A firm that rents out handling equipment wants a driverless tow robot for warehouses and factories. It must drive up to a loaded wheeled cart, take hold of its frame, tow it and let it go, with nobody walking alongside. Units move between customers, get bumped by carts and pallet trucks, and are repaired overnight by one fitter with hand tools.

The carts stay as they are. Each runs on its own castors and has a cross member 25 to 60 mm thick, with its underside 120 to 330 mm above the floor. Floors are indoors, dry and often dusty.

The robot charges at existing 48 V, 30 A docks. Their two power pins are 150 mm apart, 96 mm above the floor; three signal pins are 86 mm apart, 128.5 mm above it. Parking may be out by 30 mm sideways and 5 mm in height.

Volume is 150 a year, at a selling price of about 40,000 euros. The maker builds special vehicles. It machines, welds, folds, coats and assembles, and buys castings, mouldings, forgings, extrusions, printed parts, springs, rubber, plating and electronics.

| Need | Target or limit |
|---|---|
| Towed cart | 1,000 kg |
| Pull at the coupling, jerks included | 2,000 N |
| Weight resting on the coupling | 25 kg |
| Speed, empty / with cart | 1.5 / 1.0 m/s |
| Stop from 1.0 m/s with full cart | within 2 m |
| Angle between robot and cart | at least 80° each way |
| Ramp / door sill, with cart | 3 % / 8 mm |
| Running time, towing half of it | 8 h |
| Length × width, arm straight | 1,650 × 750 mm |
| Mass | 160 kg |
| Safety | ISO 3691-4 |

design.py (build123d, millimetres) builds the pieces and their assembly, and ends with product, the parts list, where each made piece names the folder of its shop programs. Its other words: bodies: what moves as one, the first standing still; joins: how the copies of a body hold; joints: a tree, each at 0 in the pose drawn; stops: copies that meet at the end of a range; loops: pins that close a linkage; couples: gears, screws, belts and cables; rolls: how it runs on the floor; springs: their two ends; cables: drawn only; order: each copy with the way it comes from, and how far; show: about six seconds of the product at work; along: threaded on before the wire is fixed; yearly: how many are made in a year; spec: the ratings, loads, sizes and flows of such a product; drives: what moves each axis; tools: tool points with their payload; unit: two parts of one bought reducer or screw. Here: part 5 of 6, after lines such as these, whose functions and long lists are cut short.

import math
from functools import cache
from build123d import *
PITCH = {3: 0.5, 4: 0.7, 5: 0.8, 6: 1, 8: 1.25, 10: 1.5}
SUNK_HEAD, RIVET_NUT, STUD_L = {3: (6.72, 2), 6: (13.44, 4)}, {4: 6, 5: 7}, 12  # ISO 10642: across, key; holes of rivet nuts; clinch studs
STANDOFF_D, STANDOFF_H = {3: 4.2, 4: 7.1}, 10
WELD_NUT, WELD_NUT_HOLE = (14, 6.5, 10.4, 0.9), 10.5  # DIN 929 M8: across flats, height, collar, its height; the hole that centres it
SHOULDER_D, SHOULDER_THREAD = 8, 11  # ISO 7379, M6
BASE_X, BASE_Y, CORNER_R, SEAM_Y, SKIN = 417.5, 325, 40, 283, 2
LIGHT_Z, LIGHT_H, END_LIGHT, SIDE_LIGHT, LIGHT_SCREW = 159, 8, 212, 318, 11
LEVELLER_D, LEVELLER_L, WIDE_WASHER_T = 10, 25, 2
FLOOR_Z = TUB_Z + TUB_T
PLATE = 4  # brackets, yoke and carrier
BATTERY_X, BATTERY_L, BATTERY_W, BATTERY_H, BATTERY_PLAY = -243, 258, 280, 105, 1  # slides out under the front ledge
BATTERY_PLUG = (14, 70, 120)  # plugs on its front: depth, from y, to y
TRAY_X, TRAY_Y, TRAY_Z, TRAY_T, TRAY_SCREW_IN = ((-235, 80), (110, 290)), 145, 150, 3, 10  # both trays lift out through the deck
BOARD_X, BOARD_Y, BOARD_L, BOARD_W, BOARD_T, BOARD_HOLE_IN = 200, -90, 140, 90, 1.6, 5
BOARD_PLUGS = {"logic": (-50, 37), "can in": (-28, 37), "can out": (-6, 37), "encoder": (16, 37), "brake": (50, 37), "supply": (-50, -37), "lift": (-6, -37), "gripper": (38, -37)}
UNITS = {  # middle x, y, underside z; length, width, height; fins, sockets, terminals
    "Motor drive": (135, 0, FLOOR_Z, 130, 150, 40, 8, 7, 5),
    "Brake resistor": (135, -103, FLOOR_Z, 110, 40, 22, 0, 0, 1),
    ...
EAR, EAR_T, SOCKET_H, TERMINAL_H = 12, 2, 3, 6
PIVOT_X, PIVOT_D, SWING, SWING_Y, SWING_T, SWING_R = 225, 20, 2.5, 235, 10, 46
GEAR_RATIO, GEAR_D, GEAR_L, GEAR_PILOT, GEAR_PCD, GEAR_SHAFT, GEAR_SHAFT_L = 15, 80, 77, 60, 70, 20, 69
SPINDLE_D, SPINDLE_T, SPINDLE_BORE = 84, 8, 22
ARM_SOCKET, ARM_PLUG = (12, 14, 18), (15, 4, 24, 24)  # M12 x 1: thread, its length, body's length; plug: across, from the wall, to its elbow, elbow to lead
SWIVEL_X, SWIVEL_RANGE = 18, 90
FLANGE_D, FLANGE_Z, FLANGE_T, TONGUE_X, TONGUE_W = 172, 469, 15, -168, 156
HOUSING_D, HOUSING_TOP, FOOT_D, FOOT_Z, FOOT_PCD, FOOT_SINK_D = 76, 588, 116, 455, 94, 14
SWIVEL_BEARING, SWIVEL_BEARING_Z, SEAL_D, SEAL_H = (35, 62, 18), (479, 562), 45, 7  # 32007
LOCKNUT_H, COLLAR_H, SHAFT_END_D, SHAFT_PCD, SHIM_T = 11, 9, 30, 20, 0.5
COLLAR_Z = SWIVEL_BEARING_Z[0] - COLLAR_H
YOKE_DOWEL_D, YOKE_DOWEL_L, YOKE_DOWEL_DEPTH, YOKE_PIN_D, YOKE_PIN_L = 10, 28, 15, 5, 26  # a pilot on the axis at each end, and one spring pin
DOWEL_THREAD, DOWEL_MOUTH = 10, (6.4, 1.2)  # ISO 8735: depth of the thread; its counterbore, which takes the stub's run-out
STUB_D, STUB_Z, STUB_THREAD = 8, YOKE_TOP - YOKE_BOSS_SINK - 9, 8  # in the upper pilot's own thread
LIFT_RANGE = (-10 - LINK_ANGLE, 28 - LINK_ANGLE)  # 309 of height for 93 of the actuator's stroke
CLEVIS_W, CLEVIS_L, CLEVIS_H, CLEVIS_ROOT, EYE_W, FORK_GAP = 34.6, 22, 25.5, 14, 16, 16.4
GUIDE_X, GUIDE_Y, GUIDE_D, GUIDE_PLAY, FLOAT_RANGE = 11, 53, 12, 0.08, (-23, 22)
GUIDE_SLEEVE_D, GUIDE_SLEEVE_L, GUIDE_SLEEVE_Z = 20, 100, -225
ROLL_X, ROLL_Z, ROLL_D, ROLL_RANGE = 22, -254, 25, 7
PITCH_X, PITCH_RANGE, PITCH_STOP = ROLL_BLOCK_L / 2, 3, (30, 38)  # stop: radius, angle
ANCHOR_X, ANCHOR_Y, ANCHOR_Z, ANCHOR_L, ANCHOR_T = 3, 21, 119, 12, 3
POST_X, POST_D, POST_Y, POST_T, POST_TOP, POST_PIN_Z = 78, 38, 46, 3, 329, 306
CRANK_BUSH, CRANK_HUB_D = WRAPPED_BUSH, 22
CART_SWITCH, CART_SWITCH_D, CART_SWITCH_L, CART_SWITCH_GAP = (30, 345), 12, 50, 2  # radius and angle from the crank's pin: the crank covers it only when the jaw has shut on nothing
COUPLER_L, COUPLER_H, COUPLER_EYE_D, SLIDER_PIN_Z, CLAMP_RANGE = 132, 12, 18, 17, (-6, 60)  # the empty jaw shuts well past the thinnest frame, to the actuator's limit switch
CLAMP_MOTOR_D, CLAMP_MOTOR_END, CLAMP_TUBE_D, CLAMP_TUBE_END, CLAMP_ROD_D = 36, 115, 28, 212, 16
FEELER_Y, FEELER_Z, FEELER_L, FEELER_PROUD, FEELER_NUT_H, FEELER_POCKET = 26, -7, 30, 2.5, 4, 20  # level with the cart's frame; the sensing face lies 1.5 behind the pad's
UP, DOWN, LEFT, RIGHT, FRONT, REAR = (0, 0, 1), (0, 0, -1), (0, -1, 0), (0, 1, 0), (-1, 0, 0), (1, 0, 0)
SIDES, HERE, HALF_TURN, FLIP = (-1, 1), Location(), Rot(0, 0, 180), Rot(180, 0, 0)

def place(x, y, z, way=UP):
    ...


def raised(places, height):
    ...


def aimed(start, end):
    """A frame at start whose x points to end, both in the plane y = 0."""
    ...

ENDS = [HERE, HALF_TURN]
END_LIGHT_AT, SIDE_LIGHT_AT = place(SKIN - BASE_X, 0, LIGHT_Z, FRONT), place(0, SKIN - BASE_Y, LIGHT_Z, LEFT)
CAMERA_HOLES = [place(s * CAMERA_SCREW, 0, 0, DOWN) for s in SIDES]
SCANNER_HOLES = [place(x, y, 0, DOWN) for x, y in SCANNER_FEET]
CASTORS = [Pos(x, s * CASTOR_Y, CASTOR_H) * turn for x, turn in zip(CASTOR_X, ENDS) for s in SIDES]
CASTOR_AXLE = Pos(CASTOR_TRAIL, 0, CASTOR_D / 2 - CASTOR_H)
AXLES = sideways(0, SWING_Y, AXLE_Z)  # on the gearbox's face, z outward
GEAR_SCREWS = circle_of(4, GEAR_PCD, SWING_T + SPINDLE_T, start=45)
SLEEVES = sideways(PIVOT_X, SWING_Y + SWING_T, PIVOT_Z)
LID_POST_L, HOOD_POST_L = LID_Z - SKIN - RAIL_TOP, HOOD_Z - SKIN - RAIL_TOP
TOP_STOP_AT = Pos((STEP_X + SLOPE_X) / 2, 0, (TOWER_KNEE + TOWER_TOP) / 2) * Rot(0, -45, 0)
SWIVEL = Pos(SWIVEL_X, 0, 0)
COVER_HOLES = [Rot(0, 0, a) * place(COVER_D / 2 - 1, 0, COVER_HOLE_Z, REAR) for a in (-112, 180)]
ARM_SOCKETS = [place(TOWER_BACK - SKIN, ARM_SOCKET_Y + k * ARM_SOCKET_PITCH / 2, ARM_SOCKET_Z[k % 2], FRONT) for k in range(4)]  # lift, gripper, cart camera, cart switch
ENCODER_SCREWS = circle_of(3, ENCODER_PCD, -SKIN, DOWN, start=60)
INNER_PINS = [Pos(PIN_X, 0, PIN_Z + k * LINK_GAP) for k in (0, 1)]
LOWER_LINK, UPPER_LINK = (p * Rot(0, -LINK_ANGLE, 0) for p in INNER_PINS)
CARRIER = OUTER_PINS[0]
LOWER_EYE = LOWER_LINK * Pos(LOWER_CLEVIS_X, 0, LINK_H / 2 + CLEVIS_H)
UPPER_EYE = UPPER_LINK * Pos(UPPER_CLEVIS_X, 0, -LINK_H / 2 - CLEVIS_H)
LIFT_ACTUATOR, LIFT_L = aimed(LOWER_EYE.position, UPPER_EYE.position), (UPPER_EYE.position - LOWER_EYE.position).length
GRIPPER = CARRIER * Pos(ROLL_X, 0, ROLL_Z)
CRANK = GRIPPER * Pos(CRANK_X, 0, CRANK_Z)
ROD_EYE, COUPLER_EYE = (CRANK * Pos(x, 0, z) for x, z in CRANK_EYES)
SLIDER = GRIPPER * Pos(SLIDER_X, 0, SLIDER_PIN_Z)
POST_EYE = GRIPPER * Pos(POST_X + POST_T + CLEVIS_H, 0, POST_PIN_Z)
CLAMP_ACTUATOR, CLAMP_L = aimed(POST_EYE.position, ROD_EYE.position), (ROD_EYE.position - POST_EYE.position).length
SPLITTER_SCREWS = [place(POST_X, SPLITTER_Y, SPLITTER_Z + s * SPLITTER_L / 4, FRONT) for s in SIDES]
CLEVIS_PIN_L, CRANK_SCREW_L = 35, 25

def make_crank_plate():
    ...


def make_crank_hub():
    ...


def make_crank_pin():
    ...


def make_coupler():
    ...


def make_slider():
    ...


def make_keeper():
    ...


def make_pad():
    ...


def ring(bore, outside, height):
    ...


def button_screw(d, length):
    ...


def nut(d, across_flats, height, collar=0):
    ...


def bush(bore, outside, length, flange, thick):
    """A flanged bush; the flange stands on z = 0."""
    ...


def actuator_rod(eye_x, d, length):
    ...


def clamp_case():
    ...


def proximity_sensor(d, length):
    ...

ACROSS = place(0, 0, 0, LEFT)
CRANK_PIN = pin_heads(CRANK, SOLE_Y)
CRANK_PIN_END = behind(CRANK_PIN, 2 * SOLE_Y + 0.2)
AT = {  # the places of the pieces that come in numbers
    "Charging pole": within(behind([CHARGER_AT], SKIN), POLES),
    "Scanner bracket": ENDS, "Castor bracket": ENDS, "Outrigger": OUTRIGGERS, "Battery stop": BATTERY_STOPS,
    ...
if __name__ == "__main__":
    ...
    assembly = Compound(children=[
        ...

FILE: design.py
        *[CRANK * Pos(0, y, 0) * make_crank_plate() for y in (-FORK_GAP / 2, FORK_GAP / 2 + PLATE)],  # Crank plate
        CRANK * ACROSS * make_crank_hub(),  # Crank hub-1
        *[p * bush(*CRANK_BUSH) for p in AT["Crank bush"]],  # Crank bush
        *[p * make_crank_pin() for p in CRANK_PIN],  # Crank pin
        *[p * ring(6.4, 18, 1.6) for p in CRANK_PIN_END],  # Crank pin washer
        *[p * button_screw(6, 12) for p in AT["Crank pin screw"]],  # Crank pin screw
        aimed(COUPLER_EYE.position, SLIDER.position) * make_coupler(),  # Coupler-1
        CLAMP_ACTUATOR * clamp_case(),  # Clamp actuator-1
        CLAMP_ACTUATOR * actuator_rod(CLAMP_L, CLAMP_ROD_D, 115),  # Clamp rod-1
        SLIDER * make_slider(),  # Slider-1
        SLIDER * make_keeper(),  # Keeper-1
        *[p * button_screw(4, 8) for p in AT["Keeper screw"]],  # Keeper screw
        SLIDER * make_pad(),  # Pad-1
        *[p * proximity_sensor(8, FEELER_L) for p in AT["Grip sensor"]],  # Grip sensor
        *[p * nut(8, 13, 4) for p in AT["Sensor nut"]],  # Sensor nut
        *[p * button_screw(4, 6) for p in AT["Spare screw"]],  # Spare screw
    ])


def copies(name, numbers=None):
    """Names of copies: all that AT places, or the first so many, or those of these numbers."""
    numbers = len(AT[name]) if numbers is None else numbers
    return [f"{name}-{k}" for k in (range(1, numbers + 1) if isinstance(numbers, int) else numbers)]


def each(k, *names):
    return [f"{name}-{k}" for name in names]


def xyz(where):
    return [round(v, 3) for v in (where.position if isinstance(where, Location) else Vector(where))]


def way_of(where):
    return xyz(Plane(where).z_dir)


def put(names, way=None, travel=None, **more):
    step = {"put": [names] if isinstance(names, str) else names, **more}
    return {**step, "from": xyz(way), "travel": travel} if way else step


def fit(name, travel=30, numbers=None):
    """Steps that bring screws, nuts and bushes in along their own axes."""
    ways = {}
    for k in numbers or range(1, len(AT[name]) + 1):
        ways.setdefault(tuple(way_of(AT[name][k - 1])), []).append(f"{name}-{k}")
    return [put(names, way, travel) for way, names in ways.items()]


def group(name, *steps):
    return {"group": name, "steps": list(steps)}


def joined(kind, first, *others):
    return [[first, other, kind] for other in others]


def made(name, material, finish):
    return {name: {"folder": name.lower().replace(" ", "_"), "material": material, "finish": finish}}


def thread(where, d, length, male=False, pitch=None):
    """From this place into the work."""
    return {"male": male, "d": d, "pitch": pitch or PITCH[d], "from": xyz(where), "to": xyz(where * Pos(0, 0, -length))}


def bought(what, grams, finish, material, *threads):
    return {"bought": what, "grams": grams, "finish": finish, "material": material, **({"threads": list(threads)} if threads else {})}


def hinge(name, on, moves, at, axis, **more):
    return {"name": name, "type": "hinge", "on": on, "moves": moves, "at": xyz(at), "axis": xyz(axis), **more}


BLACK, PALE, BRIGHT, ALU, PLASTIC, RUBBER = "#38383d paint", "#dddce4 paint", "zinc steel", "aluminium", "black plastic", "black rubber"
S235, S355, DC01, C45, CRMO = "mild steel S235", "structural steel S355", "steel DC01", "steel C45", "alloy steel 42CrMo4"
AL5052, AL6061 = "aluminium 5052-H32", "aluminium 6061-T6"
MADE = [
    (S235, BLACK, ["Chassis tub", "End wall", "Scanner bracket", "Castor bracket", "Outrigger", "Battery stop", "Battery strap", "Battery gate", "Gate lug", "Tray tab", "Counterweight", "Nose weight",
                   "Left swing arm", "Right swing arm", "Pivot sleeve", "Rail", "Cross tube", "Pedestal", "Pedestal cap",
                   "Yoke channel", "Upper yoke arm", "Lower yoke arm", "Upper yoke upright", "Lower yoke upright", "Yoke boss", "Stop plate", "Link boss", "Post clevis",
                   "Carrier cap", "Cross bar", "Head frame", "Spring bridge", "Anchor bracket", "Post", "Level lug", "Crank plate", "Crank hub"]),
    (S355, BLACK, ["Lower link", "Upper link", "Clevis", "Carrier cheek", "Guide tie", "Guide lug", "Guide sleeve", "Roll plate", "Roll pin", "Sole"]),
    (S355, BRIGHT, ["Swivel flange", "Pivot saddle"]), (DC01, BLACK, ["Camera plate", "Fan plate"]), (AL5052, ALU, ["Electronics tray", "Rear tray"]),
    (AL5052, PALE, ["Ledge plate", "Ledge front", "Ledge rear", "Ledge side", "Front waist", "Rear waist", "Band floor", "Band end", "Left band", "Band corner", "Right band", "Camera bracket"]),
    (AL5052, PALE, ["Side skirt", "Side sill", "Ledge corner", "Front skirt", "Rear skirt", "Scanner guard"]),
    (AL5052, BLACK, ["Deck", "Hatch", "Module front", "Module rear", "Lid", "Hood wall", "Hood top", "Tower shell", "Tower back"]),
    (AL6061, ALU, ["Wheel hub", "Swivel housing", "Brake cover", "Pillar", "Pin spacer"]), (AL6061, BLACK, ["Plinth"]), (AL6061, "#38383d anodised", ["Roll block", "Slider"]),
    (C45, BRIGHT, ["Wheel spindle", "Inner pin", "Outer pin", "Crank pin"]), (C45, "blackened steel", ["Pivot shaft", "Seal collar", "Foot bar", "Coupler"]), (CRMO, "blackened steel", ["Swivel shaft"]),
    ("hardened shaft steel", "steel", ["Guide rod"]), ("phosphor bronze", "bronze", ["Trunnion"]),
    ("wear steel 450 HB", BRIGHT, ["Hook"]), ("stainless steel 304", "stainless steel", ["Keeper", "Yoke shim"]), ("stainless steel 303", "stainless steel", ["Encoder stub"]),
    ("spring steel", "blackened steel", ["Suspension spring", "Return spring", "Level spring"]), ("copper", "nickel", ["Signal contact", "Power contact"]), ("brass C360", "nickel", ["Contact sleeve"]), ("acetal (POM)", PLASTIC, ["Contact block"]),
    ("acrylic", "#ff9cf5 plastic", ["End diffuser", "Side diffuser"]), ("rubber NBR", RUBBER, ["Pad"]), ("FR4", "green plastic", ["Arm board"]),
]
STANDARD = {
    "ISO7380 M3x6": ["Board screw", "Head screw"], "ISO10642 M3x20": ["Signal screw"], "ISO7380 M4x25": ["Cover screw"],
    "ISO7380 M4x6": ["Clip screw", "Radio screw", "Module screw", "Skirt screw", "Spare screw"], "ISO7380 M4x8": ["Fan plate screw", "Light screw", "Guard screw", "Keeper screw", "Splitter screw"],
    "ISO7380 M5x8": ["Tower screw", "Soffit screw"], "ISO7380 M5x10": ["Tray screw", "Earth screw", "Deck screw", "Lid screw", "Hood screw"], "ISO7380 M5x35": ["Scanner screw"],
    "ISO7380 M6x10": ["Shell screw", "Hatch screw"], "ISO7380 M6x12": ["Crank pin screw", "Guide screw"], "ISO7380 M6x16": ["Hub screw", "Saddle screw"], "ISO10642 M6x16": ["Bar bolt"],
    "ISO7380 M8x12": ["Pin screw"], "ISO7380 M8x16": ["Pivot screw", "Castor screw"], "ISO7380 M8x30": ["Trunnion screw"], "ISO7380 M10x20": ["Roll screw"],
    "ISO4762 M3x8": ["Encoder screw"], "ISO4762 M4x6": ["Camera screw"], "ISO4762 M4x30": ["Fan screw"], "ISO4762 M5x12": ["Block screw"], "ISO4762 M5x40": ["Plinth screw"], "ISO4762 M5x55": ["Brake screw"],
    "ISO4762 M6x20": ["Buffer screw"], "ISO4762 M6x25": ["Yoke screw", "Upright screw"], "ISO4762 M6x30": ["Gearbox screw"], "ISO4762 M6x40": ["Hook bolt"], "ISO4762 M6x120": ["Pillar screw", "Nose bolt"],
    "ISO4762 M8x12": ["Pitch stop"], "ISO4762 M8x16": ["Foot screw"], "ISO4762 M8x20": ["Rail bolt"], "ISO7380 M8x35": ["Gate screw"], "ISO4762 M8x45": ["Weight bolt"], "ISO4017 M10x150": ["Spring rod"], "ISO4762 M10x25": ["Flange bolt"],
    "ISO4032 M3": ["Signal nut"], "ISO4032 M5": ["Earth nut", "Contact nut"], "DIN137 M5": ["Contact washer"], "ISO4035 M6x0.75": ["Antenna nut"], "ISO4035 M8x1": ["Sensor nut"], "ISO10511 M4": ["Floor nut", "Unit nut"],
    "ISO7040 M6": ["Pin nut", "Anchor nut"], "ISO7040 M10": ["Droop nut", "Preload nut"], "ISO2338 4x10": ["Lidar dowel"], "ISO2338 12x28": ["Stop dowel"], "STUD M4x12": ["Floor stud", "Unit stud"], "CLINCH M4": ["Fan nut"],
    "CLINCH M5": ["Deck nut", "Block nut", "Plinth nut", "Soffit nut"], "CLINCH M6": ["Hatch nut", "Shell nut", "Nose nut"], "STANDOFF M3x10": ["Board standoff"], "STANDOFF M4x10": ["Waist standoff"], "STUD M5x25": ["Contact stud"],
}
DARK_SCREWS = ("Hatch screw", "Deck screw", "Lid screw", "Hood screw", "Tower screw", "Plinth screw", "Splitter screw", "Hook bolt", "Bar bolt", "Guide screw", "Upright screw", "Spare screw")
GEARMOTOR = "planetary gearbox 15:1 with long shaft, brushless servo motor 48 V 600 W, spring-applied brake 24 V and safety encoder with two outputs"
CASTOR, SCANNER, LIDAR = "twin-wheel swivel castor 75 mm, 100 kg", "safety laser scanner 24 V 4 W", "3D lidar, 16 lines, power over Ethernet 8 W"
STOP, LIFT, CLAMP = "emergency stop button 40 mm, 24 V", "linear actuator 24 V 3.5 A, 2000 N, stroke 95, with a wrap-spring brake that holds 6000 N, Hall encoder 24 V and limit switches", "in-line linear actuator 24 V 3 A, 1500 N, stroke 75, self-locking to 3000 N, with limit switches"
BRAKE, ENCODER = "power-off permanent-magnet brake 32 Nm 24 V 25 W", "absolute safety encoder 58 mm, 24 V, with CANopen and a second, safe output"
M12 = (("Arm", "M12 Y-coded, IEC 61076-2-113, 30 V, four contacts of 6 A and four screened of 0.5 A"), ("Signal", "M12 screened, 8 poles, 30 V 2 A"))
CHARGER_BACK = "ring nut M22 with a two-pole insulator, 58 V 10 A, its plus pole fused"
PANEL_THREAD, PANEL_NUT = thread(Pos(0, 0, -SKIN), 22, 14, True, 1.5), thread(FLIP, 22, 15, pitch=1.5)


def shoulder(length):
    return bought(f"shoulder screw ISO 7379 8 x {length} M6", 10 + length // 3, BRIGHT, "steel", thread(Pos(0, 0, -length), 6, SHOULDER_THREAD, True))


def hex_spacer(length):
    return bought(f"hexagon spacer M5 x {length}, male and female", length // 4, ALU, "aluminium", thread(HERE, 5, 8, True), thread(Pos(0, 0, length), 5, 12))


def led_bar(half):
    return bought(f"RGB LED bar {2 * half} mm, 24 V {half // 50} W", half // 3, ALU, "aluminium", *[thread(Pos(s * (half + LIGHT_SCREW), 0, 0), 4, 8) for s in SIDES])


BOUGHT = {
    **{name: bought("weld nut DIN 929 M8", 6, BLACK, "steel", thread(FLIP * Pos(0, 0, WELD_NUT[3]), 8, WELD_NUT[1])) for name in ("Weld nut", "Castor nut")},
    "Rail nut": bought("flush rivet nut M5", 2, BRIGHT, "steel", thread(FLIP, 5, 12)), "Clip nut": bought("flush rivet nut M4", 1, BRIGHT, "steel", thread(FLIP, 4, 10)),
    "Fan gasket": bought("self-adhesive foam tape 5 x 11", 4, RUBBER, "foam"), "Branch fuse": bought("fuse 58 V 15 A in its holder", 30, PLASTIC, "plastic"),
    "Castor plate": bought(CASTOR, 180, BRIGHT, "steel"), "Castor fork": bought(CASTOR, 200, BRIGHT, "steel"), "Castor wheel": bought(CASTOR, 220, RUBBER, "polyurethane"),
    "Pivot bush": bought("sintered bronze flanged bush ISO 2795 20 x 26 x 25, flange 32 x 3", 42, "bronze", "bronze"), "Link bush": bought("sintered bronze flanged bush ISO 2795 16 x 22 x 20, flange 28 x 3", 29, "bronze", "bronze"),
    "Roll bush": bought("sintered bronze flanged bush ISO 2795 25 x 32 x 25, flange 39 x 3.5", 62, "bronze", "bronze"),
    **{name: bought("wrapped flanged bush ISO 3547 12 x 14 x 17, flange 20 x 1, steel-backed PTFE", 6, "bronze", "steel") for name in ("Crank bush", "Guide bush")},
    "Thrust washer": bought("hardened support washer DIN 988 20 x 28 x 2", 5, "steel", "steel"), "Guide washer": bought("washer ISO 7093 6.4 x 18 x 1.6", 3, "blackened steel", "steel"),
    "Pivot washer": bought("end washer 8.4 x 30 x 3", 15, BRIGHT, "steel"), "Hub washer": bought("end washer 6.4 x 30 x 3", 16, BRIGHT, "steel"), "Roll washer": bought("end washer 10.5 x 36 x 4", 29, BRIGHT, "steel"),
    "Pin washer": bought("support washer 16 x 26 x 1.5", 4, BRIGHT, "steel"), "End washer": bought("washer ISO 7093 8.4 x 24 x 2", 6, BRIGHT, "steel"), "Crank pin washer": bought("washer ISO 7093 6.4 x 18 x 1.6", 3, BRIGHT, "steel"),
    "Gearbox case": bought(GEARMOTOR, 1500, ALU, "steel", *[thread(p, 6, 14) for p in raised(GEAR_SCREWS, -SWING_T - SPINDLE_T)]),
    "Gearbox output": bought(GEARMOTOR, 800, "steel", "steel", thread(Pos(0, 0, GEAR_SHAFT_L), 6, 16)),
    "Motor stator": bought(GEARMOTOR, 1600, BLACK, "steel"), "Motor rotor": bought(GEARMOTOR, 750, "steel", "steel"),
    "Motor brake": bought(GEARMOTOR, 600, "blackened steel", "steel"), "Motor encoder": bought(GEARMOTOR, 90, PLASTIC, "plastic"),
    "Wheel bearing inner ring": bought("sealed ball bearing 6907-2RS 35 x 55 x 10", 42, "steel", "bearing steel"), "Wheel bearing outer ring": bought("sealed ball bearing 6907-2RS 35 x 55 x 10", 33, "steel", "bearing steel"),
    "Wheel key": bought("parallel key DIN 6885 B 6 x 6 x 20", 6, "steel", "steel"), "Brake key": bought("parallel key DIN 6885 A 8 x 7 x 20", 8, "steel", "steel"),
    "Tyre": bought("polyurethane tyre ring 150 x 45 on 120, traction grade 75 Shore A", 480, "#55555a rubber", "polyurethane"),
    "Bump stop": bought("polyurethane tube spring 28 x 10 x 65", 42, "yellow rubber", "rubber"), "Droop stop": bought("rubber washer 10 x 30 x 4", 3, RUBBER, "rubber"),
    "Spring plate": bought("washer DIN 440 10.5 x 44 x 4", 45, BRIGHT, "steel"), "Rod washer": bought("washer ISO 7093 10.5 x 30 x 2.5", 12, BRIGHT, "steel"),
    "Levelling sleeve": bought("levelling sleeve M10 x 1 x 25 with hexagon, bore 5.5", 13, BRIGHT, "steel", thread(Pos(0, 0, LEVELLER_L), LEVELLER_D, 20, True, 1)),
    "Scanner washer": bought("heavy washer DIN 7349 5.3 x 15 x 2", 2, BRIGHT, "steel"), "Yoke pin": bought("spring pin ISO 8752 5 x 26", 3, "blackened steel", "spring steel"),
    "Yoke dowel": bought("hardened dowel pin ISO 8735 10 x 28, with a thread M6 to pull it by", 15, "steel", "steel", thread(Pos(0, 0, YOKE_DOWEL_L - DOWEL_MOUTH[1]), 6, DOWEL_THREAD - DOWEL_MOUTH[1])),
    "Upright spacer": bought("spacer 6.4 x 12 x 16", 10, BRIGHT, "steel"),
    "Power lug": bought("tubular cable lug 6 mm2 M5", 5, "nickel", "copper"), "Signal lug": bought("ring terminal 1 mm2 M3", 1, "nickel", "copper"),
    "Battery": bought("lithium battery pack 48 V 60 Ah with cell protection, thermistors and CAN management", 15000, PLASTIC, "plastic"),
    "Motor drive": bought("dual brushless motor drive 48 V 2 x 40 A with 24 V logic supply, safe stop 1, safe torque off, brake chopper, brake outputs and CAN", 900, ALU, "aluminium"),
    "Brake resistor": bought("aluminium-clad braking resistor 3.3 ohm 100 W, 1 kW for 2 s", 160, ALU, "aluminium"), "Precharge unit": bought("precharge relay with resistor 22 ohm 25 W, 48 V, coil 24 V", 60, PLASTIC, "plastic"),
    "Arm relay": bought("two-channel safety contactor with force-guided contacts and feedback, 24 V DC 12 A", 260, "yellow plastic", "plastic"),
    "Light controller": bought("controller for RGB LED bars and a sounder, CAN, 24 V 3 A", 50, PLASTIC, "plastic"), "Sounder": bought("multi-tone sounder 24 V 2 W, 90 dB", 45, PLASTIC, "plastic"),
    "Drive contactor": bought("contactor 48 V 100 A with mirror contact, coil 24 V", 380, PLASTIC, "plastic"), "Charge contactor": bought("contactor 48 V 100 A, coil 24 V", 380, PLASTIC, "plastic"),
    "Main fuse": bought("fuse 58 V 80 A in its holder", 70, PLASTIC, "plastic"), "Converter 24 V": bought("DC converter 48 V to 24 V 15 A", 620, ALU, "aluminium"),
    "Converter 12 V": bought("DC converter 48 V to 12 V 8 A", 240, ALU, "aluminium"), "Computer": bought("fanless industrial computer 12 V 45 W", 1600, "dark grey paint", "aluminium"),
    "Safety controller": bought("safety controller with speed monitor for two encoders, an input for a safe angle and one for a tilt sensor, 24 V 6 W", 560, "yellow plastic", "plastic"), "Network switch": bought("Ethernet switch with power over Ethernet, 24 V 4 W", 300, "dark grey paint", "steel"),
    "Return bar": bought("busbar 100 A on an insulated base", 80, PLASTIC, "plastic"), "Terminal block": bought("fused distribution block 24 V, 10 ways", 130, "grey plastic", "plastic"),
    "Tilt sensor": bought("safety tilt sensor with gyro, PL d, two safe outputs that switch at 1 degree, 24 V 1 W", 80, "yellow plastic", "plastic"),
    "Inertial sensor": bought("inertial sensor, USB 5 V", 35, "orange plastic", "plastic"), "Radio": bought("dual-band wireless client, power over Ethernet 5 W", 210, ALU, "aluminium"),
    "Scanner body": bought(SCANNER, 560, "yellow paint", "aluminium", *[thread(p, 5, 10) for p in SCANNER_HOLES]), "Scanner hood": bought(SCANNER, 110, "#111114 plastic", "plastic"),
    "Fan": bought("fan 60 x 60 x 25, 24 V 2 W", 60, PLASTIC, "plastic"), "End light": led_bar(END_LIGHT), "Side light": led_bar(SIDE_LIGHT),
    "Depth camera": bought("stereo depth camera 124 x 29 x 26, USB 5 V", 110, "#111114 plastic", "aluminium", *[thread(p, 4, 6) for p in CAMERA_HOLES]),
    "Stop collar": bought(STOP, 20, "#f4d414 plastic", "plastic", PANEL_THREAD), "Stop button": bought(STOP, 20, "#e0182a plastic", "plastic"),
    "Stop contacts": bought("ring nut M22 with two break contacts, 24 V 2 A", 35, PLASTIC, "plastic", PANEL_NUT),
    "Isolator knob": bought("rotary handle for a 22 mm hole", 30, "#e0182a plastic", "plastic", PANEL_THREAD), "Isolator": bought("battery isolator switch 48 V 80 A with ring nut M22", 160, PLASTIC, "plastic", PANEL_NUT),
    "Service socket": bought("RJ45 panel socket M22 with cap", 18, PLASTIC, "plastic", PANEL_THREAD), "Socket nut": bought("ring nut M22 with RJ45 coupler", 12, PLASTIC, "plastic", PANEL_NUT),
    "Charging socket": bought("touch-proof two-pole charging socket M22 with cap, 58 V 10 A", 22, PLASTIC, "plastic", PANEL_THREAD), "Charging terminals": bought(CHARGER_BACK, 18, PLASTIC, "plastic", PANEL_NUT),
    "Charging pole": bought(CHARGER_BACK, 1, "nickel", "brass"),
    "Release knob": bought("key switch head for a 22 mm hole", 30, PLASTIC, "plastic", PANEL_THREAD), "Release contacts": bought("ring nut M22 with two make contacts, 24 V 2 A", 25, PLASTIC, "plastic", PANEL_NUT),
    **{f"{kind} socket": bought(f"panel socket {coding}", 22, "nickel", "brass", thread(Pos(0, 0, -SKIN), ARM_SOCKET[0], ARM_SOCKET[1] - SKIN, True, 1)) for kind, coding in M12},
    **{f"{kind} plug": bought(f"angled plug {coding}", 20, PLASTIC, "plastic", thread(place(ARM_PLUG[1], 0, 0, FRONT), ARM_SOCKET[0], ARM_SOCKET[1] - SKIN - ARM_PLUG[1] + 1, pitch=1)) for kind, coding in M12},
    "Arm socket nut": bought("panel nut M12 x 1", 1, "nickel", "brass", thread(FLIP, ARM_SOCKET[0], 3, pitch=1)), "Slot grommet": bought("push-in cable grommet for a 50 x 20 slot", 2, RUBBER, "rubber"),
    "Push button": bought("metal push button 19 mm, 24 V", 28, "stainless steel", "steel", thread(Pos(0, 0, -SKIN), 19, 14, True, 1)), "Button nut": bought("panel nut M19 x 1", 4, BRIGHT, "brass", thread(FLIP, 19, 3, pitch=1)),
    "Antenna": bought("dual-band rod antenna with bulkhead socket", 24, PLASTIC, "plastic", thread(HERE, 6, 10, True, 0.75)), "Lid post": hex_spacer(LID_POST_L), "Hood post": hex_spacer(HOOD_POST_L),
    "Lidar base": bought(LIDAR, 380, ALU, "aluminium", thread(FLIP, 6.35, 10, pitch=1.27)), "Lidar window": bought(LIDAR, 330, "#202026 plastic", "plastic"), "Lidar cap": bought(LIDAR, 120, ALU, "aluminium"),
    "Lidar screw": bought("socket cap screw 1/4-20 UNC x 5/8", 6, BRIGHT, "steel", thread(HERE, 6.35, 16, True, 1.27)),
    "Swivel buffer": bought("polyurethane sleeve 12 x 16 x 13", 1, "white plastic", "rubber"), "Roll buffer": bought("polyurethane sleeve 11 x 15 x 15", 1, RUBBER, "rubber"),
    "Roll stop": bought("round spacer 11 x 15, tapped M6", 8, BRIGHT, "steel", thread(FLIP, 6, 15)),
    "Swivel bearing cup": bought("tapered roller bearing 32007 35 x 62 x 18", 150, "steel", "bearing steel"), "Swivel bearing cone": bought("tapered roller bearing 32007 35 x 62 x 18", 75, "steel", "bearing steel"),
    "Swivel seal": bought("lip seal 45 x 62 x 7 NBR", 14, RUBBER, "rubber NBR"), "Locknut": bought("self-locking bearing nut GUK M35 x 1.5", 70, "steel", "steel", thread(FLIP, SWIVEL_BEARING[0], LOCKNUT_H, pitch=1.5)),
    "Cover plug": bought("silicone blanking plug for a 20 mm hole", 2, "white plastic", "silicone"),
    "Lead grommet": bought("push-in cable grommet for a 14 mm hole", 1, RUBBER, "rubber"), "Harness grommet": bought("push-in cable grommet for a 20 mm hole", 1, RUBBER, "rubber"),
    "Gripper splitter": bought("passive cable splitter, one plug to three", 30, PLASTIC, "plastic", *[thread(p, 4, 8) for p in raised(SPLITTER_SCREWS, -POST_T)]),
    "Swivel brake": bought(BRAKE, 1700, "blackened steel", "steel"), "Swivel brake disc": bought(BRAKE, 200, "steel", "steel"),
    "Swivel encoder": bought(ENCODER, 250, ALU, "aluminium", *[thread(p, 3, 8) for p in raised(ENCODER_SCREWS, -SKIN)]), "Encoder shaft": bought(ENCODER, 6, "steel", "steel"),
    "Encoder coupling": bought("Oldham clamp coupling 20 x 22, bores 6, for 1.5 of offset", 18, "blackened steel", "aluminium"),
    "Lift actuator": bought(LIFT, 1150, ALU, "aluminium"), "Lift wiper cap": bought(LIFT, 15, PLASTIC, "plastic"), "Lift plug": bought(LIFT, 8, RUBBER, "plastic"), "Lift rod": bought(LIFT, 230, "chrome", "steel"),
    "Clamp actuator": bought(CLAMP, 680, ALU, "aluminium"), "Clamp rod": bought(CLAMP, 130, "chrome", "steel"),
    "Clevis pin": shoulder(CLEVIS_PIN_L), "Crank screw": shoulder(CRANK_SCREW_L), "Spring anchor": shoulder(ANCHOR_L),
    "Cable clip": bought("steel P-clip 18 mm", 7, BLACK, "steel"), "Grip sensor": bought("flush inductive sensor M8 x 30, range 3 mm, 24 V", 12, "nickel", "brass", thread(HERE, 8, FEELER_L, True, 1)),
    "Cart switch": bought("flush inductive safety sensor M12 x 50, PL d, two safe outputs, range 4 mm, 24 V", 28, "nickel", "brass", thread(HERE, CART_SWITCH_D, CART_SWITCH_L, True, 1)),
    "Switch nut": bought("sensor nut M12 x 1", 4, "nickel", "brass", thread(FLIP, CART_SWITCH_D, 4, pitch=1)),
}
PIECES = {**{k: v for material, finish, names in MADE for name in names for k, v in made(name, material, finish).items()}, **{name: {"bought": what, "finish": "blackened steel" if name in DARK_SCREWS else BRIGHT} for what, names in STANDARD.items() for name in names}, **BOUGHT}
PIECES["Swivel shaft"]["threads"] = [thread(Pos(0, 0, COLLAR_Z + 1), SWIVEL_BEARING[0], COLLAR_Z - FOOT_Z, True, 1.5)]
PIECES["Encoder stub"]["threads"] = [thread(Pos(0, 0, STUB_Z + STUB_THREAD), 6, STUB_THREAD, True)]

HANDS = (("left", 1, LEFT), ("right", 2, RIGHT))
CASTOR_NAMES = ("front left castor", "front right castor", "rear left castor", "rear right castor")
BODIES = {"base": ["Chassis tub-1"]}
for hand, k, _ in HANDS:
    pair = (2 * k - 1, 2 * k)
    BODIES[f"{hand} swing arm"] = [f"{hand.title()} swing arm-1", *each(k, "Pivot sleeve", "Gearbox case", "Motor stator", "Motor brake", "Motor encoder", "Wheel spindle"), *copies("Pivot bush", (k, k + 2)),
                                   *copies("Gearbox screw", range(4 * k - 3, 4 * k + 1)), *copies("Wheel bearing inner ring", pair)]
    BODIES[f"{hand} wheel"] = [*each(k, "Gearbox output", "Wheel key", "Wheel hub", "Tyre", "Hub washer", "Hub screw"), *copies("Wheel bearing outer ring", pair)]
    BODIES[f"{hand} rotor"] = each(k, "Motor rotor")
for k, name in enumerate(CASTOR_NAMES, 1):
    BODIES[name], BODIES[f"{name} wheel"] = each(k, "Castor fork"), each(k, "Castor wheel")
YOKE_FRAME = each(1, "Yoke channel", "Upper yoke arm", "Lower yoke arm", "Upper yoke upright", "Lower yoke upright")

BODIES.update({
    "yoke": [*YOKE_FRAME, *copies("Yoke boss", 2), *copies("Yoke screw"), *copies("Yoke dowel"), *copies("Upright screw"), *copies("Upright spacer", 2), *copies("Swivel bearing cone", 2), *copies("Inner pin", 2), *[n for k in (1, 2) for n in each(k, "Pin washer", "End washer", "Pin screw")],
             *each(1, "Swivel shaft", "Seal collar", "Locknut", "Brake key", "Swivel brake disc", "Encoder stub", "Encoder coupling", "Encoder shaft", "Cable clip", "Clip screw", "Clip nut", "Stop plate", "Yoke shim", "Yoke pin")],
    "lower link": [*each(1, "Lower link", "Clevis", "Clevis pin", "Pin nut"), *copies("Link boss", (1, 3)), *copies("Link bush", 4)],
    "upper link": ["Upper link-1", *each(2, "Clevis", "Clevis pin", "Pin nut", "Cable clip", "Clip screw", "Clip nut"), "Harness grommet-1", *copies("Slot grommet"), *copies("Link boss", (2, 4)), *copies("Link bush", range(5, 9))],
    "lift case": each(1, "Lift actuator", "Lift wiper cap", "Lift plug"), "lift rod": ["Lift rod-1"],
    "carrier": [*copies("Carrier cheek", 2), *copies("Cross bar", 2), *copies("Outer pin", 2), *copies("Pin spacer"), *[n for k in (3, 4) for n in each(k, "Pin washer", "End washer", "Pin screw")],
                *each(1, "Carrier cap", "Head frame", "Camera plate", "Spring bridge", "Guide tie", "Spare screw"), *each(3, "Depth camera", "Cable clip", "Clip screw"),
                *copies("Guide lug", 2), *copies("Guide rod", 2), *copies("Guide washer"), *copies("Guide screw"),
                *copies("Head screw"), *copies("Camera screw", (5, 6)), *copies("Spring anchor", 2), *copies("Anchor nut", 2), *copies("Return spring", 2)],
    "carriage": [*each(1, "Roll plate", "Roll pin", "Roll washer", "Roll screw"), *copies("Guide sleeve", 2), *copies("Guide bush"), *copies("Roll buffer"), *copies("Roll stop"), *copies("Buffer screw")],
    "roll block": [*each(1, "Roll block", "Anchor bracket", "Level spring"), "Spare screw-2", *copies("Roll bush"), *copies("Pillar"), *copies("Pillar screw"), *copies("Spring anchor", (3, 4, 5)), *copies("Anchor nut", (3, 4, 5)),
                   *copies("Trunnion"), *copies("Trunnion screw"), *copies("Pitch stop")],
    "gripper": [*each(1, "Post", "Post clevis", "Level lug", "Sole", "Foot bar", "Hook", "Crank pin", "Crank pin washer", "Crank pin screw", "Gripper splitter", "Cart switch"), *copies("Switch nut"), *copies("Splitter screw"),
                *each(3, "Spare screw", "Clevis pin", "Pin nut"), *each(6, "Spring anchor", "Anchor nut"), *copies("Bar bolt"), *copies("Hook bolt")],
    "crank": ["Crank hub-1", *copies("Crank plate", 2), *copies("Crank bush"), *copies("Crank screw"), *copies("Pin nut", (5, 6))],
    "coupler": ["Coupler-1"], "clamp case": ["Clamp actuator-1"], "clamp rod": ["Clamp rod-1"],
    "slider": [*each(1, "Slider", "Keeper", "Pad"), *each(4, "Clevis pin", "Pin nut"), *copies("Spare screw", (4, 5)), *copies("Keeper screw"), *copies("Grip sensor"), *copies("Sensor nut")],
})

FRONT_STUDS, REAR_STUDS = ([k for k, p in enumerate(AT["Unit stud"], 1) if x0 < p.position.X < x1] for x0, x1 in TRAY_X)

# Bushes, seals, clinch parts and the dowels of lidar and stops are drawn at their nominal size, and grip by the oversize that they are sold with
# Screws in the drives, swivel, arm and gripper that have no lock nut are set with thread locker
JOINS = [
    *[j for k, name in enumerate(("Scanner bracket-2", "Castor bracket-2", "Castor bracket-1", "Scanner bracket-1")) for j in joined("weld", name, *copies("Castor nut", range(4 * k + 1, 4 * k + 5)))],
    *joined("press", "Chassis tub-1", *copies("Floor stud")), *[[*each(k, "Outrigger", "Shell nut"), "press"] for k in (1, 2, 3, 4)],
    *joined("press", "Fan plate-1", *copies("Fan nut")), ["Fan plate-1", "Fan gasket-1", "glue"],
    *joined("crimp", "Rail-1", *copies("Rail nut", (1, 3, 5, 7))), *joined("crimp", "Rail-2", *copies("Rail nut", (2, 4, 6, 8))), ["Upper yoke arm-1", "Clip nut-1", "crimp"], ["Upper link-1", "Clip nut-2", "crimp"],  # rivet nuts are upset behind the wall
    *joined("press", "Swivel flange-1", *copies("Stop dowel")), *[[*each(k, *pair), "press"] for k in (1, 2) for pair in (("Stop dowel", "Swivel buffer"), ("Roll stop", "Roll buffer"))],
    *joined("weld", "Chassis tub-1", "End wall-1", "Battery strap-1", *copies("Gate lug"), *copies("Tray tab"), *copies("Scanner bracket"), *copies("Castor bracket"), *copies("Outrigger"), *copies("Battery stop"), *copies("Weld nut", 4)),
    *joined("weld", "Battery strap-1", *copies("Weld nut", range(5, 9))), *joined("weld", "End wall-1", "Scanner bracket-1", "Castor bracket-1"),
    *joined("weld", "Ledge plate-1", *each(1, "Ledge front", "Ledge rear", "Front waist", "Rear waist")),
    *[j for k in (1, 2) for j in (*joined("weld", *each(k, "Ledge side", "Side sill", "Ledge corner")), [*each(k, "Side sill", "Side skirt"), "weld"])],
    *joined("weld", "Band floor-1", *each(1, "Front waist", "Rear waist", "Left band", "Band corner", "Right band"), *copies("Band end", 2), *copies("Camera bracket", 2)),
    *[[rail, tube, "weld"] for rail in copies("Rail", 2) for tube in copies("Cross tube", 2)], *joined("weld", "Pedestal-1", *copies("Cross tube", 2), "Pedestal cap-1"),
    ["Hood wall-1", "Hood top-1", "weld"], ["Tower back-1", "Tower shell-1", "weld"], *joined("press", "Tower back-1", *copies("Soffit nut")),
    *[[f"{end} yoke arm-1", other, "weld"] for k, end in ((1, "Upper"), (2, "Lower")) for other in (f"{end} yoke upright-1", f"Yoke boss-{k}")],
    *joined("weld", "Yoke channel-1", "Upper yoke upright-1", "Lower yoke upright-1", "Stop plate-1"), ["Lower yoke upright-1", "Stop plate-1", "weld"],
    *joined("weld", "Lower link-1", *copies("Link boss", (1, 3)), "Clevis-1"), *joined("weld", "Upper link-1", *copies("Link boss", (2, 4)), "Clevis-2"),
    *[j for cheek_name in copies("Carrier cheek", 2) for j in joined("weld", cheek_name, *each(1, "Carrier cap", "Head frame", "Spring bridge", "Guide tie"), *copies("Cross bar", 2))],
    *[j for k in (1, 2) for j in ([*each(k, "Carrier cheek", "Guide lug"), "weld"], ["Guide tie-1", f"Guide rod-{k}", "press"], *joined("press", f"Guide sleeve-{k}", *copies("Guide bush", (2 * k - 1, 2 * k))))],
    *joined("weld", "Roll plate-1", "Roll pin-1", *copies("Guide sleeve", 2)), *joined("weld", "Post-1", "Sole-1", "Post clevis-1", "Level lug-1"), *joined("weld", "Crank hub-1", *copies("Crank plate", 2)),
    *joined("press", "Electronics tray-1", *copies("Unit stud", FRONT_STUDS)), *joined("press", "Rear tray-1", *copies("Board standoff"), *copies("Unit stud", REAR_STUDS)),
    *joined("press", "Deck-1", *copies("Nose nut")), *joined("press", "Front skirt-1", *copies("Block nut")), *joined("press", "Tower shell-1", *copies("Plinth nut")),
    *joined("press", "Band end-1", *copies("Deck nut", 4)), *joined("press", "Band end-2", *copies("Deck nut", range(7, 11))), *joined("press", "Right band-1", *copies("Deck nut", (11, 12))),
    *joined("press", "Left band-1", *copies("Deck nut", (5, 6)), *copies("Hatch nut")), *joined("press", "Front waist-1", *copies("Waist standoff", 2)), *joined("press", "Rear waist-1", *copies("Waist standoff", (3, 4))),
    *joined("press", "Power contact-1", *copies("Contact stud", 2)), *joined("press", "Power contact-2", *copies("Contact stud", (3, 4))), *joined("press", "Plinth-1", *copies("Lidar dowel")),
    *joined("press", "Swivel housing-1", *copies("Swivel bearing cup", 2), *copies("Swivel seal")), *joined("press", "Swivel shaft-1", "Swivel bearing cone-2", "Brake key-1", "Yoke pin-1", *copies("Yoke dowel")),
    *joined("press", "Charging terminals-1", *copies("Charging pole")),
    ["Yoke boss-1", "Yoke dowel-1", "press"], *joined("press", "Yoke boss-2", "Yoke dowel-2", "Yoke pin-1"),
    *joined("press", "Yoke channel-1", *copies("Inner pin", 2)), ["Sole-1", "Crank pin-1", "press"], ["Pin spacer-1", "Outer pin-1", "press"], ["Pin spacer-3", "Outer pin-2", "press"],
    *[j for k in (1, 2) for j in joined("press", f"Carrier cheek-{k}", *copies("Pin spacer", (k, k + 2)))], *joined("press", "Upper link-1", "Harness grommet-1", *copies("Slot grommet")),
    *joined("clamp", "Encoder coupling-1", "Encoder stub-1", "Encoder shaft-1"),
    *[[f"Link boss-{boss}", f"Link bush-{2 * k - s}", "press"] for k, boss in enumerate((1, 3, 2, 4), 1) for s in (0, 1)],
    ["Front waist-1", "Lead grommet-1", "press"], ["Rear waist-1", "Lead grommet-2", "press"],
    ["Brake cover-1", "Cover plug-1", "press"], *joined("press", "Roll block-1", *copies("Roll bush")), *joined("press", "Crank hub-1", *copies("Crank bush")), ["Pad-1", "Slider-1", "glue"],
]
for hand, k, _ in HANDS:
    pair = (2 * k - 1, 2 * k)
    JOINS += [[f"{hand.title()} swing arm-1", f"Pivot sleeve-{k}", "weld"], *joined("press", f"Pivot sleeve-{k}", *copies("Pivot bush", (k, k + 2))),
              *joined("press", f"Wheel hub-{k}", *copies("Wheel bearing outer ring", pair)),
              [*each(k, "Wheel hub", "Tyre"), "glue"],  # a wheel maker casts the tread on with a bonding agent
              [*each(k, "Gearbox output", "Wheel key"), "press"], *joined("press", f"Spring rod-{k}", *each(k, "Bump stop", "Droop stop")),
              [*each(k, "End light", "End diffuser"), "glue"], [*each(k, "Side light", "Side diffuser"), "glue"]]

JOINTS = [  # the swivel has no motor: it follows the cart, and its brake holds the empty arm
    hinge("swivel", "base", "yoke", SWIVEL * Pos(0, 0, FLANGE_Z), UP, range=[-SWIVEL_RANGE, SWIVEL_RANGE], holds_by=["Swivel brake-1", "Swivel brake disc-1"]),
    hinge("lift", "yoke", "lower link", INNER_PINS[0], LEFT, range=list(LIFT_RANGE)),
    hinge("upper pivot", "yoke", "upper link", INNER_PINS[1], LEFT),
    hinge("carrier pivot", "lower link", "carrier", CARRIER, LEFT),
    hinge("lift eye", "lower link", "lift case", LOWER_EYE, LEFT),
    {"name": "lift stroke", "type": "slide", "on": "lift case", "moves": "lift rod", "at": xyz(UPPER_EYE), "axis": xyz(Plane(LIFT_ACTUATOR).x_dir)},
    {"name": "float", "type": "slide", "on": "carrier", "moves": "carriage", "at": xyz(CARRIER * Pos(GUIDE_X, 0, GUIDE_SLEEVE_Z)), "axis": list(UP), "range": list(FLOAT_RANGE)},
    hinge("gripper roll", "carriage", "roll block", GRIPPER, REAR, range=[-ROLL_RANGE, ROLL_RANGE]),
    hinge("gripper pitch", "roll block", "gripper", GRIPPER * Pos(PITCH_X, 0, 0), LEFT, range=[-PITCH_RANGE, PITCH_RANGE], holds_by="load"),
    {"name": "clamp", "type": "slide", "on": "gripper", "moves": "slider", "at": xyz(SLIDER), "axis": list(REAR), "range": list(CLAMP_RANGE)},
    hinge("crank pivot", "gripper", "crank", CRANK, LEFT),
    hinge("coupler pivot", "crank", "coupler", COUPLER_EYE, LEFT),
    hinge("clamp eye", "gripper", "clamp case", POST_EYE, LEFT),
    {"name": "clamp stroke", "type": "slide", "on": "clamp case", "moves": "clamp rod", "at": xyz(ROD_EYE), "axis": xyz(Plane(CLAMP_ACTUATOR).x_dir)},
]
for hand, k, _ in HANDS:
    JOINTS += [hinge(f"{hand} suspension", "base", f"{hand} swing arm", SLEEVES[k - 1], RIGHT, range=[0, SWING], holds_by="load"),
               hinge(f"{hand} drive", f"{hand} swing arm", f"{hand} wheel", AXLES[k - 1], RIGHT), hinge(f"{hand} motor", f"{hand} swing arm", f"{hand} rotor", AXLES[k - 1], RIGHT)]
for where, name in zip(CASTORS, CASTOR_NAMES):
    JOINTS += [hinge(f"{name} swivel", "base", name, where, UP), hinge(f"{name} axle", name, f"{name} wheel", where * CASTOR_AXLE, RIGHT)]


def drive_unit(hand, k, out):
    pair, inward = (2 * k - 1, 2 * k), -Vector(out)
    return [
        group(f"{hand} wheel", put(f"Wheel hub-{k}"), put(f"Tyre-{k}", out, 60), *[put(each(n, "Wheel bearing inner ring", "Wheel bearing outer ring"), inward, 40) for n in pair[::-1]]),
        group(f"{hand} gearmotor", put(each(k, "Gearbox case", "Gearbox output", "Motor stator", "Motor rotor", "Motor brake", "Motor encoder"))),
        group(f"{hand} drive", put(f"{hand.title()} swing arm-1"), put(f"Pivot sleeve-{k}", out, 90), *fit("Pivot bush", 40, (k, k + 2)), put(f"@{hand} gearmotor", inward, 90), put(f"Wheel spindle-{k}", out, 70),
              *fit("Gearbox screw", 50, range(4 * k - 3, 4 * k + 1)), put(f"Wheel key-{k}", REAR, 10), put(f"@{hand} wheel", out, 70), put(f"Hub washer-{k}", out, 10), *fit("Hub screw", 30, [k]),
              *[put(name, UP, 90) for name in each(k, "Suspension spring", "Bump stop", "Spring plate", "Preload nut")]),  # the spring rides in at its free length
        put(f"Thrust washer-{k}", out, 80), put(f"@{hand} drive", out, 320), put(f"Pivot washer-{k}", out, 10), *fit("Pivot screw", 30, [k]),
        group(f"{hand} spring rod", put(f"Spring rod-{k}"), put(f"Rod washer-{k}", UP, 160), put(f"Droop stop-{k}", UP, 160)), put(f"@{hand} spring rod", DOWN, 160),
    ]


def light(k, end):
    way = Plane(ENDS[k - 1] * (END_LIGHT_AT if end == "End" else SIDE_LIGHT_AT)).z_dir
    return [group(f"{end.lower()} light {k}", put(f"{end} light-{k}"), put(f"{end} diffuser-{k}", way, 10)), put(f"@{end.lower()} light {k}", path=[xyz(-4 * way), [0, 0, -40]] if end == "End" else [xyz(-60 * way)]),
            *fit("Light screw", 30, [4 * k - n - 2 * (end == "End") for n in (1, 0)])]


def side(hand, k, out):
    """A scanner on its levelling sleeves, and the cover that shuts it in."""
    feet = range(3 * k - 2, 3 * k + 1)
    return [put(each(k, "Scanner body", "Scanner hood"), out, 120), *fit("Scanner washer", 10, feet), *fit("Scanner screw", 40, feet),
            group(f"{hand} cover", put(f"Side skirt-{k}"), put(f"Side sill-{k}", UP, 20), put(f"Ledge side-{k}", out, 60), put(f"Ledge corner-{k}", UP, 20), *light(k, "Side")), put(f"@{hand} cover", out, 60)]


def link_pin(k, name):
    return [group(f"pin {k}", put(name), put(f"Pin washer-{k}", RIGHT, 160)), put(f"@pin {k}", LEFT, 170), put(f"End washer-{k}", RIGHT, 10), *fit("Pin screw", 25, [k])]


def link_weldment(k, name, clevis_way):
    along = Plane(LOWER_LINK).x_dir
    return group(name.lower(), put(f"{name}-1"), put(f"Link boss-{k}", -along, 40), put(f"Link boss-{k + 2}", along, 40), put(f"Clevis-{k}", clevis_way, 40), *fit("Link bush", 30, range(4 * k - 3, 4 * k + 1)))


def pinned(k):
    return [*fit("Clevis pin", 70, [k]), *fit("Pin nut", 40, [k])]


SLOPE_WAY, LINK_UP = Plane(TOP_STOP_AT).z_dir, Plane(LOWER_LINK).z_dir
ORDER = [
    put("Chassis tub-1"), put("End wall-1", REAR, 30), put(["Scanner bracket-1", "Castor bracket-2", *copies("Outrigger", (2, 4))], RIGHT, 40),
    put(["Scanner bracket-2", "Castor bracket-1", *copies("Outrigger", (1, 3))], LEFT, 40), *fit("Weld nut", 10, range(1, 5)), *fit("Castor nut", 100), *fit("Battery stop", 280),
    *fit("Gate lug", 40), put(copies("Tray tab"), UP, 140), group("strap", put("Battery strap-1"), *fit("Weld nut", 10, range(5, 9))), put("@strap", UP, 160),
    *fit("Shell nut", 10), put(copies("Floor stud"), DOWN, 20), put(copies("Levelling sleeve"), UP, 40),
    put("Pivot shaft-1", LEFT, 520), *fit("Pivot saddle", 280), *fit("Saddle screw"),
    put([f"{name}-1" for name, sizes in UNITS.items() if sizes[2] == FLOOR_Z], UP, 280), *fit("Floor nut"),
    *[step for hand in HANDS for step in drive_unit(*hand)], *fit("Droop nut", 120),
    put("Counterweight-1", UP, 160), put("Counterweight-2", UP, 160), *fit("Weight bolt", 60),
    group("front waist", put("Front waist-1"), put(copies("Waist standoff", 2), FRONT, 20)), group("rear waist", put("Rear waist-1"), put(copies("Waist standoff", (3, 4)), LEFT, 20)),
    group("front band", put("Band end-1"), *fit("Deck nut", 10, range(1, 5))), group("rear band", put("Band end-2"), *fit("Deck nut", 10, range(7, 11))),
    group("left band", put("Left band-1"), *fit("Deck nut", 10, (5, 6)), *fit("Hatch nut", 10)), group("right band", put("Right band-1"), *fit("Deck nut", 10, (11, 12))),
    group("shell", put("Ledge plate-1"), put("Ledge front-1", FRONT, 20), put("Ledge rear-1", REAR, 20),
          put("@front waist", UP, 120), put("@rear waist", UP, 120), put("Band floor-1", UP, 80), put(copies("Camera bracket", 2), UP, 70),
          put("@left band", LEFT, 70), put("Band corner-1", LEFT, 70), put("@right band", RIGHT, 60), put("@front band", FRONT, 40), put("@rear band", REAR, 40),
          *light(1, "End"), *light(2, "End"), put(copies("Depth camera", 2), UP, 50), *fit("Camera screw", 60, range(1, 5)), *fit("Lead grommet", 15),
          put("Scanner guard-1", LEFT, 120), put("Scanner guard-2", RIGHT, 120), *fit("Guard screw"), *fit("Earth screw"), *fit("Earth nut"),
          group("fan plate", put("Fan plate-1"), *fit("Fan nut", 10), put("Fan gasket-1", FRONT, 15)), put("@fan plate", REAR, 30), *fit("Fan plate screw"), *fit("Fan"), *fit("Fan screw", 40),
          put(each(2, "Stop collar", "Stop button"), LEFT, 70), put("Stop contacts-2", RIGHT, 30),
          put(each(1, "Isolator knob", "Charging socket", "Service socket", "Release knob"), RIGHT, 90), put([*each(1, "Isolator", "Charging terminals", "Socket nut", "Release contacts"), *copies("Charging pole")], LEFT, 30)),
    put("@shell", UP, 180), *fit("Shell screw"), put("Battery-1", FRONT, 300), put("Battery gate-1", FRONT, 60), *fit("Gate screw", 40),
    *[group(f"contact {k}", put(f"Power contact-{k}"), put(copies("Contact stud", (2 * k - 1, 2 * k)), FRONT, 30)) for k in (1, 2)],
    group("front skirt", put("Front skirt-1"), *fit("Block nut", 10), put("Contact block-1", FRONT, 20), *fit("Block screw"), *fit("Signal contact", 10), *fit("Signal screw"),
          put("@contact 1", FRONT, 30), put("@contact 2", FRONT, 30), *fit("Contact sleeve", 20), *fit("Power lug", 20), *fit("Contact washer", 20), *fit("Contact nut", 20),
          *fit("Signal nut", 20, range(1, 7)), *fit("Signal lug", 20), *fit("Signal nut", 20, range(7, 10))),
    *[step for hand in HANDS for step in side(*hand)], put("@front skirt", FRONT, 50), put("Rear skirt-1", REAR, 30), *fit("Skirt screw"),
    *[put(each(k, "Castor plate", "Castor fork", "Castor wheel"), DOWN, 110) for k in (1, 2, 3, 4)], *fit("Castor screw", 110),
    put("Hatch-1", LEFT, 20), *fit("Hatch screw"), group("deck", put("Deck-1"), *fit("Nose nut", 10)), put("@deck", UP, 30), *fit("Deck screw"), put("Radio-1", UP, 30), *fit("Radio screw"),
    group("subframe", put("Rail-1"), put(copies("Cross tube", 2), RIGHT, 30), put("Rail-2", RIGHT, 30), put("Pedestal-1", UP, 30), put("Pedestal cap-1", UP, 30), *fit("Rail nut", 20)),
    put("@subframe", UP, 60), *fit("Rail bolt", 70), put("Module front-1", UP, 100), put("Module rear-1", UP, 200), *fit("Module screw"), *fit("Lid post"), *fit("Hood post"),
    put(copies("Nose weight"), UP, 130), *fit("Nose bolt", 130),
    group("front tray", put("Electronics tray-1"), put(copies("Unit stud", FRONT_STUDS), DOWN, 20), put(each(1, "Computer", "Safety controller", "Inertial sensor", "Main fuse", "Branch fuse", "Arm relay", "Tilt sensor"), UP, 40), *fit("Unit nut", 30, FRONT_STUDS)),
    put("@front tray", path=[[0, 0, 8], [195, 0, 0], [0, 0, 240]]),
    group("rear tray", put("Rear tray-1"), put(copies("Board standoff") + copies("Unit stud", REAR_STUDS), DOWN, 20), put(each(1, "Terminal block", "Network switch", "Arm board"), UP, 40), *fit("Unit nut", 30, REAR_STUDS), *fit("Board screw")),
    put("@rear tray", UP, 240), *fit("Tray screw"),
    group("yoke", put("Upper yoke arm-1"), put("Yoke boss-1", UP, 30), put("Upper yoke upright-1", DOWN, 30), put("Yoke channel-1", REAR, 30),
          group("lower yoke arm", put("Lower yoke arm-1"), put("Yoke boss-2", DOWN, 30), put("Lower yoke upright-1", UP, 30), put("Stop plate-1", UP, 20)), put("@lower yoke arm", FRONT, 130),
          put("Upright spacer-2", DOWN, 60), put("Upright spacer-1", DOWN, 30), *fit("Upright screw"), *fit("Clip nut", 20, [1]), put("Cable clip-1", UP, 20), *fit("Clip screw", 20, [1])),
    group("swivel", put("Swivel flange-1"), put("Swivel housing-1", DOWN, 130), *fit("Foot screw"),
          put(each(2, "Swivel bearing cup", "Swivel bearing cone"), UP, 40), put("Swivel seal-1", UP, 20), put("Swivel shaft-1", UP, 200), put(each(1, "Swivel bearing cup", "Swivel bearing cone"), DOWN, 100),
          put("Swivel seal-2", DOWN, 90), put("Seal collar-1", DOWN, 90), put("Locknut-1", DOWN, 80), put("Brake key-1", REAR, 10), put(each(1, "Swivel brake", "Swivel brake disc"), DOWN, 70), *fit("Brake screw", 70), put("Brake cover-1", DOWN, 80), *fit("Cover screw"),
          put("Cover plug-1", way_of(COVER_HOLES[0]), 30),
          put(copies("Stop dowel"), UP, 30), *fit("Swivel buffer"), put("@yoke", REAR, 140), put("Yoke shim-1", FRONT, 60), *fit("Yoke dowel", 40), *fit("Yoke pin", 40), *fit("Yoke screw", 40), put("Encoder stub-1", UP, 40), put("Encoder coupling-1", UP, 20)),
    put("@swivel", UP, 120), *fit("Flange bolt"),
    group("tower", put("Tower shell-1"), *fit("Plinth nut", 10), group("tower back", put("Tower back-1"), *fit("Soffit nut", 10)), put("@tower back", REAR, 150),
          put(each(1, "Stop collar", "Stop button"), SLOPE_WAY, 30), put("Stop contacts-1", path=[xyz(-16 * SLOPE_WAY), [0, 0, -320]]), *fit("Push button", 40), *fit("Button nut", 32),
          *fit("Arm socket", 20), *fit("Signal socket", 20), *fit("Arm socket nut", 20), *fit("Soffit screw", 15), put(each(1, "Swivel encoder", "Encoder shaft"), UP, 110), *fit("Encoder screw")),
    put("@tower", UP, 300), *fit("Tower screw"), put("Lid-1", path=[[0, 0, 3], [500, 0, 0]]), *fit("Lid screw"),
    group("hood", put("Hood top-1"), put("Hood wall-1", DOWN, 70), *fit("Antenna"), *fit("Antenna nut")), put("@hood", path=[[0, 0, 60], [-260, 0, 0]]), *fit("Hood screw"),
    group("lidar", put("Plinth-1"), put(copies("Lidar dowel"), UP, 20), put(each(1, "Lidar base", "Lidar window", "Lidar cap"), UP, 20), *fit("Lidar screw", 50)), put("@lidar", UP, 20), *fit("Plinth screw", 50),
    link_weldment(1, "Lower link", LINK_UP), link_weldment(2, "Upper link", -LINK_UP),
    put("@lower link", REAR, 60), *link_pin(1, "Inner pin-1"), put("@upper link", REAR, 60), *link_pin(2, "Inner pin-2"), *fit("Clip nut", 20, [2]), put("Cable clip-2", LINK_UP, 20), *fit("Clip screw", 20, [2]),
    *fit("Slot grommet", 10), *fit("Harness grommet", 10),
    put(each(1, "Lift actuator", "Lift wiper cap", "Lift plug", "Lift rod"), turn={"at": xyz(LOWER_EYE), "axis": list(RIGHT), "angle": 11}, path=[xyz(LINK_UP * 24), [0, -90, 0]]), *pinned(1), *pinned(2),
    group("carriage", put("Roll plate-1"), put("Roll pin-1", REAR, 30), put("Guide sleeve-1", LEFT, 20), put("Guide sleeve-2", RIGHT, 20), *fit("Guide bush"), *fit("Roll stop"), *fit("Buffer screw"), *fit("Roll buffer")),
    group("carrier", put("Carrier cheek-2"), put([*copies("Cross bar", 2), "Head frame-1", "Spring bridge-1", "Guide tie-1", "Guide lug-2"], LEFT, 20), put("Carrier cap-1", UP, 20),
          put("Carrier cheek-1", LEFT, 20), put("Guide lug-1", REAR, 40), put("Camera plate-1", FRONT, 40), *fit("Head screw"), put("Depth camera-3", REAR, 40), *fit("Camera screw", 20, (5, 6)),
          put("Cable clip-3", LEFT, 20), *fit("Clip screw", 20, [3]), *fit("Spare screw", 10, [1]), put(copies("Pin spacer", (1, 3)), RIGHT, 15), put(copies("Pin spacer", (2, 4)), LEFT, 15),
          put("@carriage", REAR, 40), put(copies("Guide rod", 2), DOWN, 180), *fit("Guide washer", 10), *fit("Guide screw", 20)),
    put("@carrier", REAR, 80), *link_pin(3, "Outer pin-1"), *link_pin(4, "Outer pin-2"),
    group("roll block", put("Roll block-1"), *fit("Roll bush"), *fit("Pillar"), put("Anchor bracket-1", UP, 80), *fit("Pillar screw", 130), *fit("Spare screw", 10, [2]),
          put("Level spring-1", REAR, 50), *fit("Spring anchor", 30, [5]), *fit("Anchor nut", 15, [5])),
    put("@roll block", REAR, 90), put("Roll washer-1", REAR, 10), *fit("Roll screw"), put(copies("Return spring", 2), REAR, 40), *fit("Spring anchor", 90, (1, 2, 3, 4)), *fit("Anchor nut", 60, (1, 2)),
    *[put(f"Anchor nut-{k}", path=[[9, 0, 0], [0, s * 70, 0]]) for k, s in zip((3, 4), SIDES)],
    group("crank", put("Crank hub-1"), put("Crank plate-1", LEFT, 50), put("Crank plate-2", RIGHT, 50), *fit("Crank bush"), put("Coupler-1", REAR, 40), put(each(1, "Clamp actuator", "Clamp rod"), UP, 40),
          *fit("Crank screw", 45), *fit("Pin nut", 20, (5, 6))),
    group("gripper", put("Post-1"), put("Post clevis-1", REAR, 50), put("Level lug-1", FRONT, 20), put("Sole-1", REAR, 120), put("Gripper splitter-1", REAR, 50), *fit("Splitter screw"), put("@crank", REAR, 170), *pinned(3),
          put("Crank pin-1", LEFT, 100), put("Crank pin washer-1", RIGHT, 10), *fit("Crank pin screw"), put("Foot bar-1", REAR, 80), *fit("Bar bolt"), put("Hook-1", REAR, 70), *fit("Hook bolt", 50),
          put("Slider-1", UP, 70), put("Keeper-1", DOWN, 40), *fit("Keeper screw"), *pinned(4), put("Pad-1", REAR, 10), *fit("Grip sensor"), *fit("Sensor nut", 19), *fit("Spare screw", 10, (3, 4, 5)),
          put("Switch nut-2", UP, 40), put("Cart switch-1", RIGHT, 50), *fit("Switch nut", 30, [1])),
    put("@gripper", REAR, 90), *fit("Trunnion", 20), *fit("Trunnion screw", 40), *fit("Pitch stop", 25), *fit("Spring anchor", 30, [6]), *fit("Anchor nut", 15, [6]),
    *[put(name, path=[[10, 0, 0], [0, 130, 0]]) for name in (*copies("Arm plug", 2), *copies("Signal plug", 2))],
]


def socket(name, k):
    x, y, z, length, width, height, _, count, _ = UNITS[name]
    return x + (k - (count + 1) / 2) * length / (count + 1), y + (width / 2 + SOCKET_H) * (-1 if y > 0 else 1), z + height / 2 - 2


def terminal(name, k):
    x, y, z, length, _, height, _, _, count = UNITS[name]
    return x + (k - (count + 1) / 2) * length / count, y, z + height + TERMINAL_H


def unit_end(name, side, y, height):
    """A point on a unit's front (-1) or rear (1) end."""
    x, _, z, length, *_ = UNITS[name]
    return x + side * length / 2, y, z + height


def plug(name):
    return BOARD_X + BOARD_PLUGS[name][0], BOARD_Y + BOARD_PLUGS[name][1], TRAY_Z + STANDOFF_H + BOARD_T


def battery_plug(y, row):
    return BATTERY_X - (BATTERY_L + BATTERY_PLUG[0]) / 2, y, FLOOR_Z + BATTERY_H - 15 + 7 * row


def socket_back(k):
    return xyz(ARM_SOCKETS[k] * Pos(0, 0, ARM_SOCKET[2]))


def lug_end(name, k, size):
    return xyz(AT[name][k] * Pos(size[4], 0, size[3] / 2))


def stud_top(k):
    return xyz(AT["Unit stud"][k] * Pos(0, 0, STUD_L))


def laid(start, legs, end):
    """The corners of a cable that is laid square. Each leg names an axis and where on it the leg ends; without a number, level with the end."""
    corners = [list(start)]
    for leg in legs.split():
        k = "xyz".index(leg[0])
        corners.append([float(leg[1:] or end[k]) if i == k else v for i, v in enumerate(corners[-1])])
    return [*corners[:-1], list(end)]


def on(body, frame, *points):
    return [body, *[xyz(frame * Pos(p)) for p in points]]
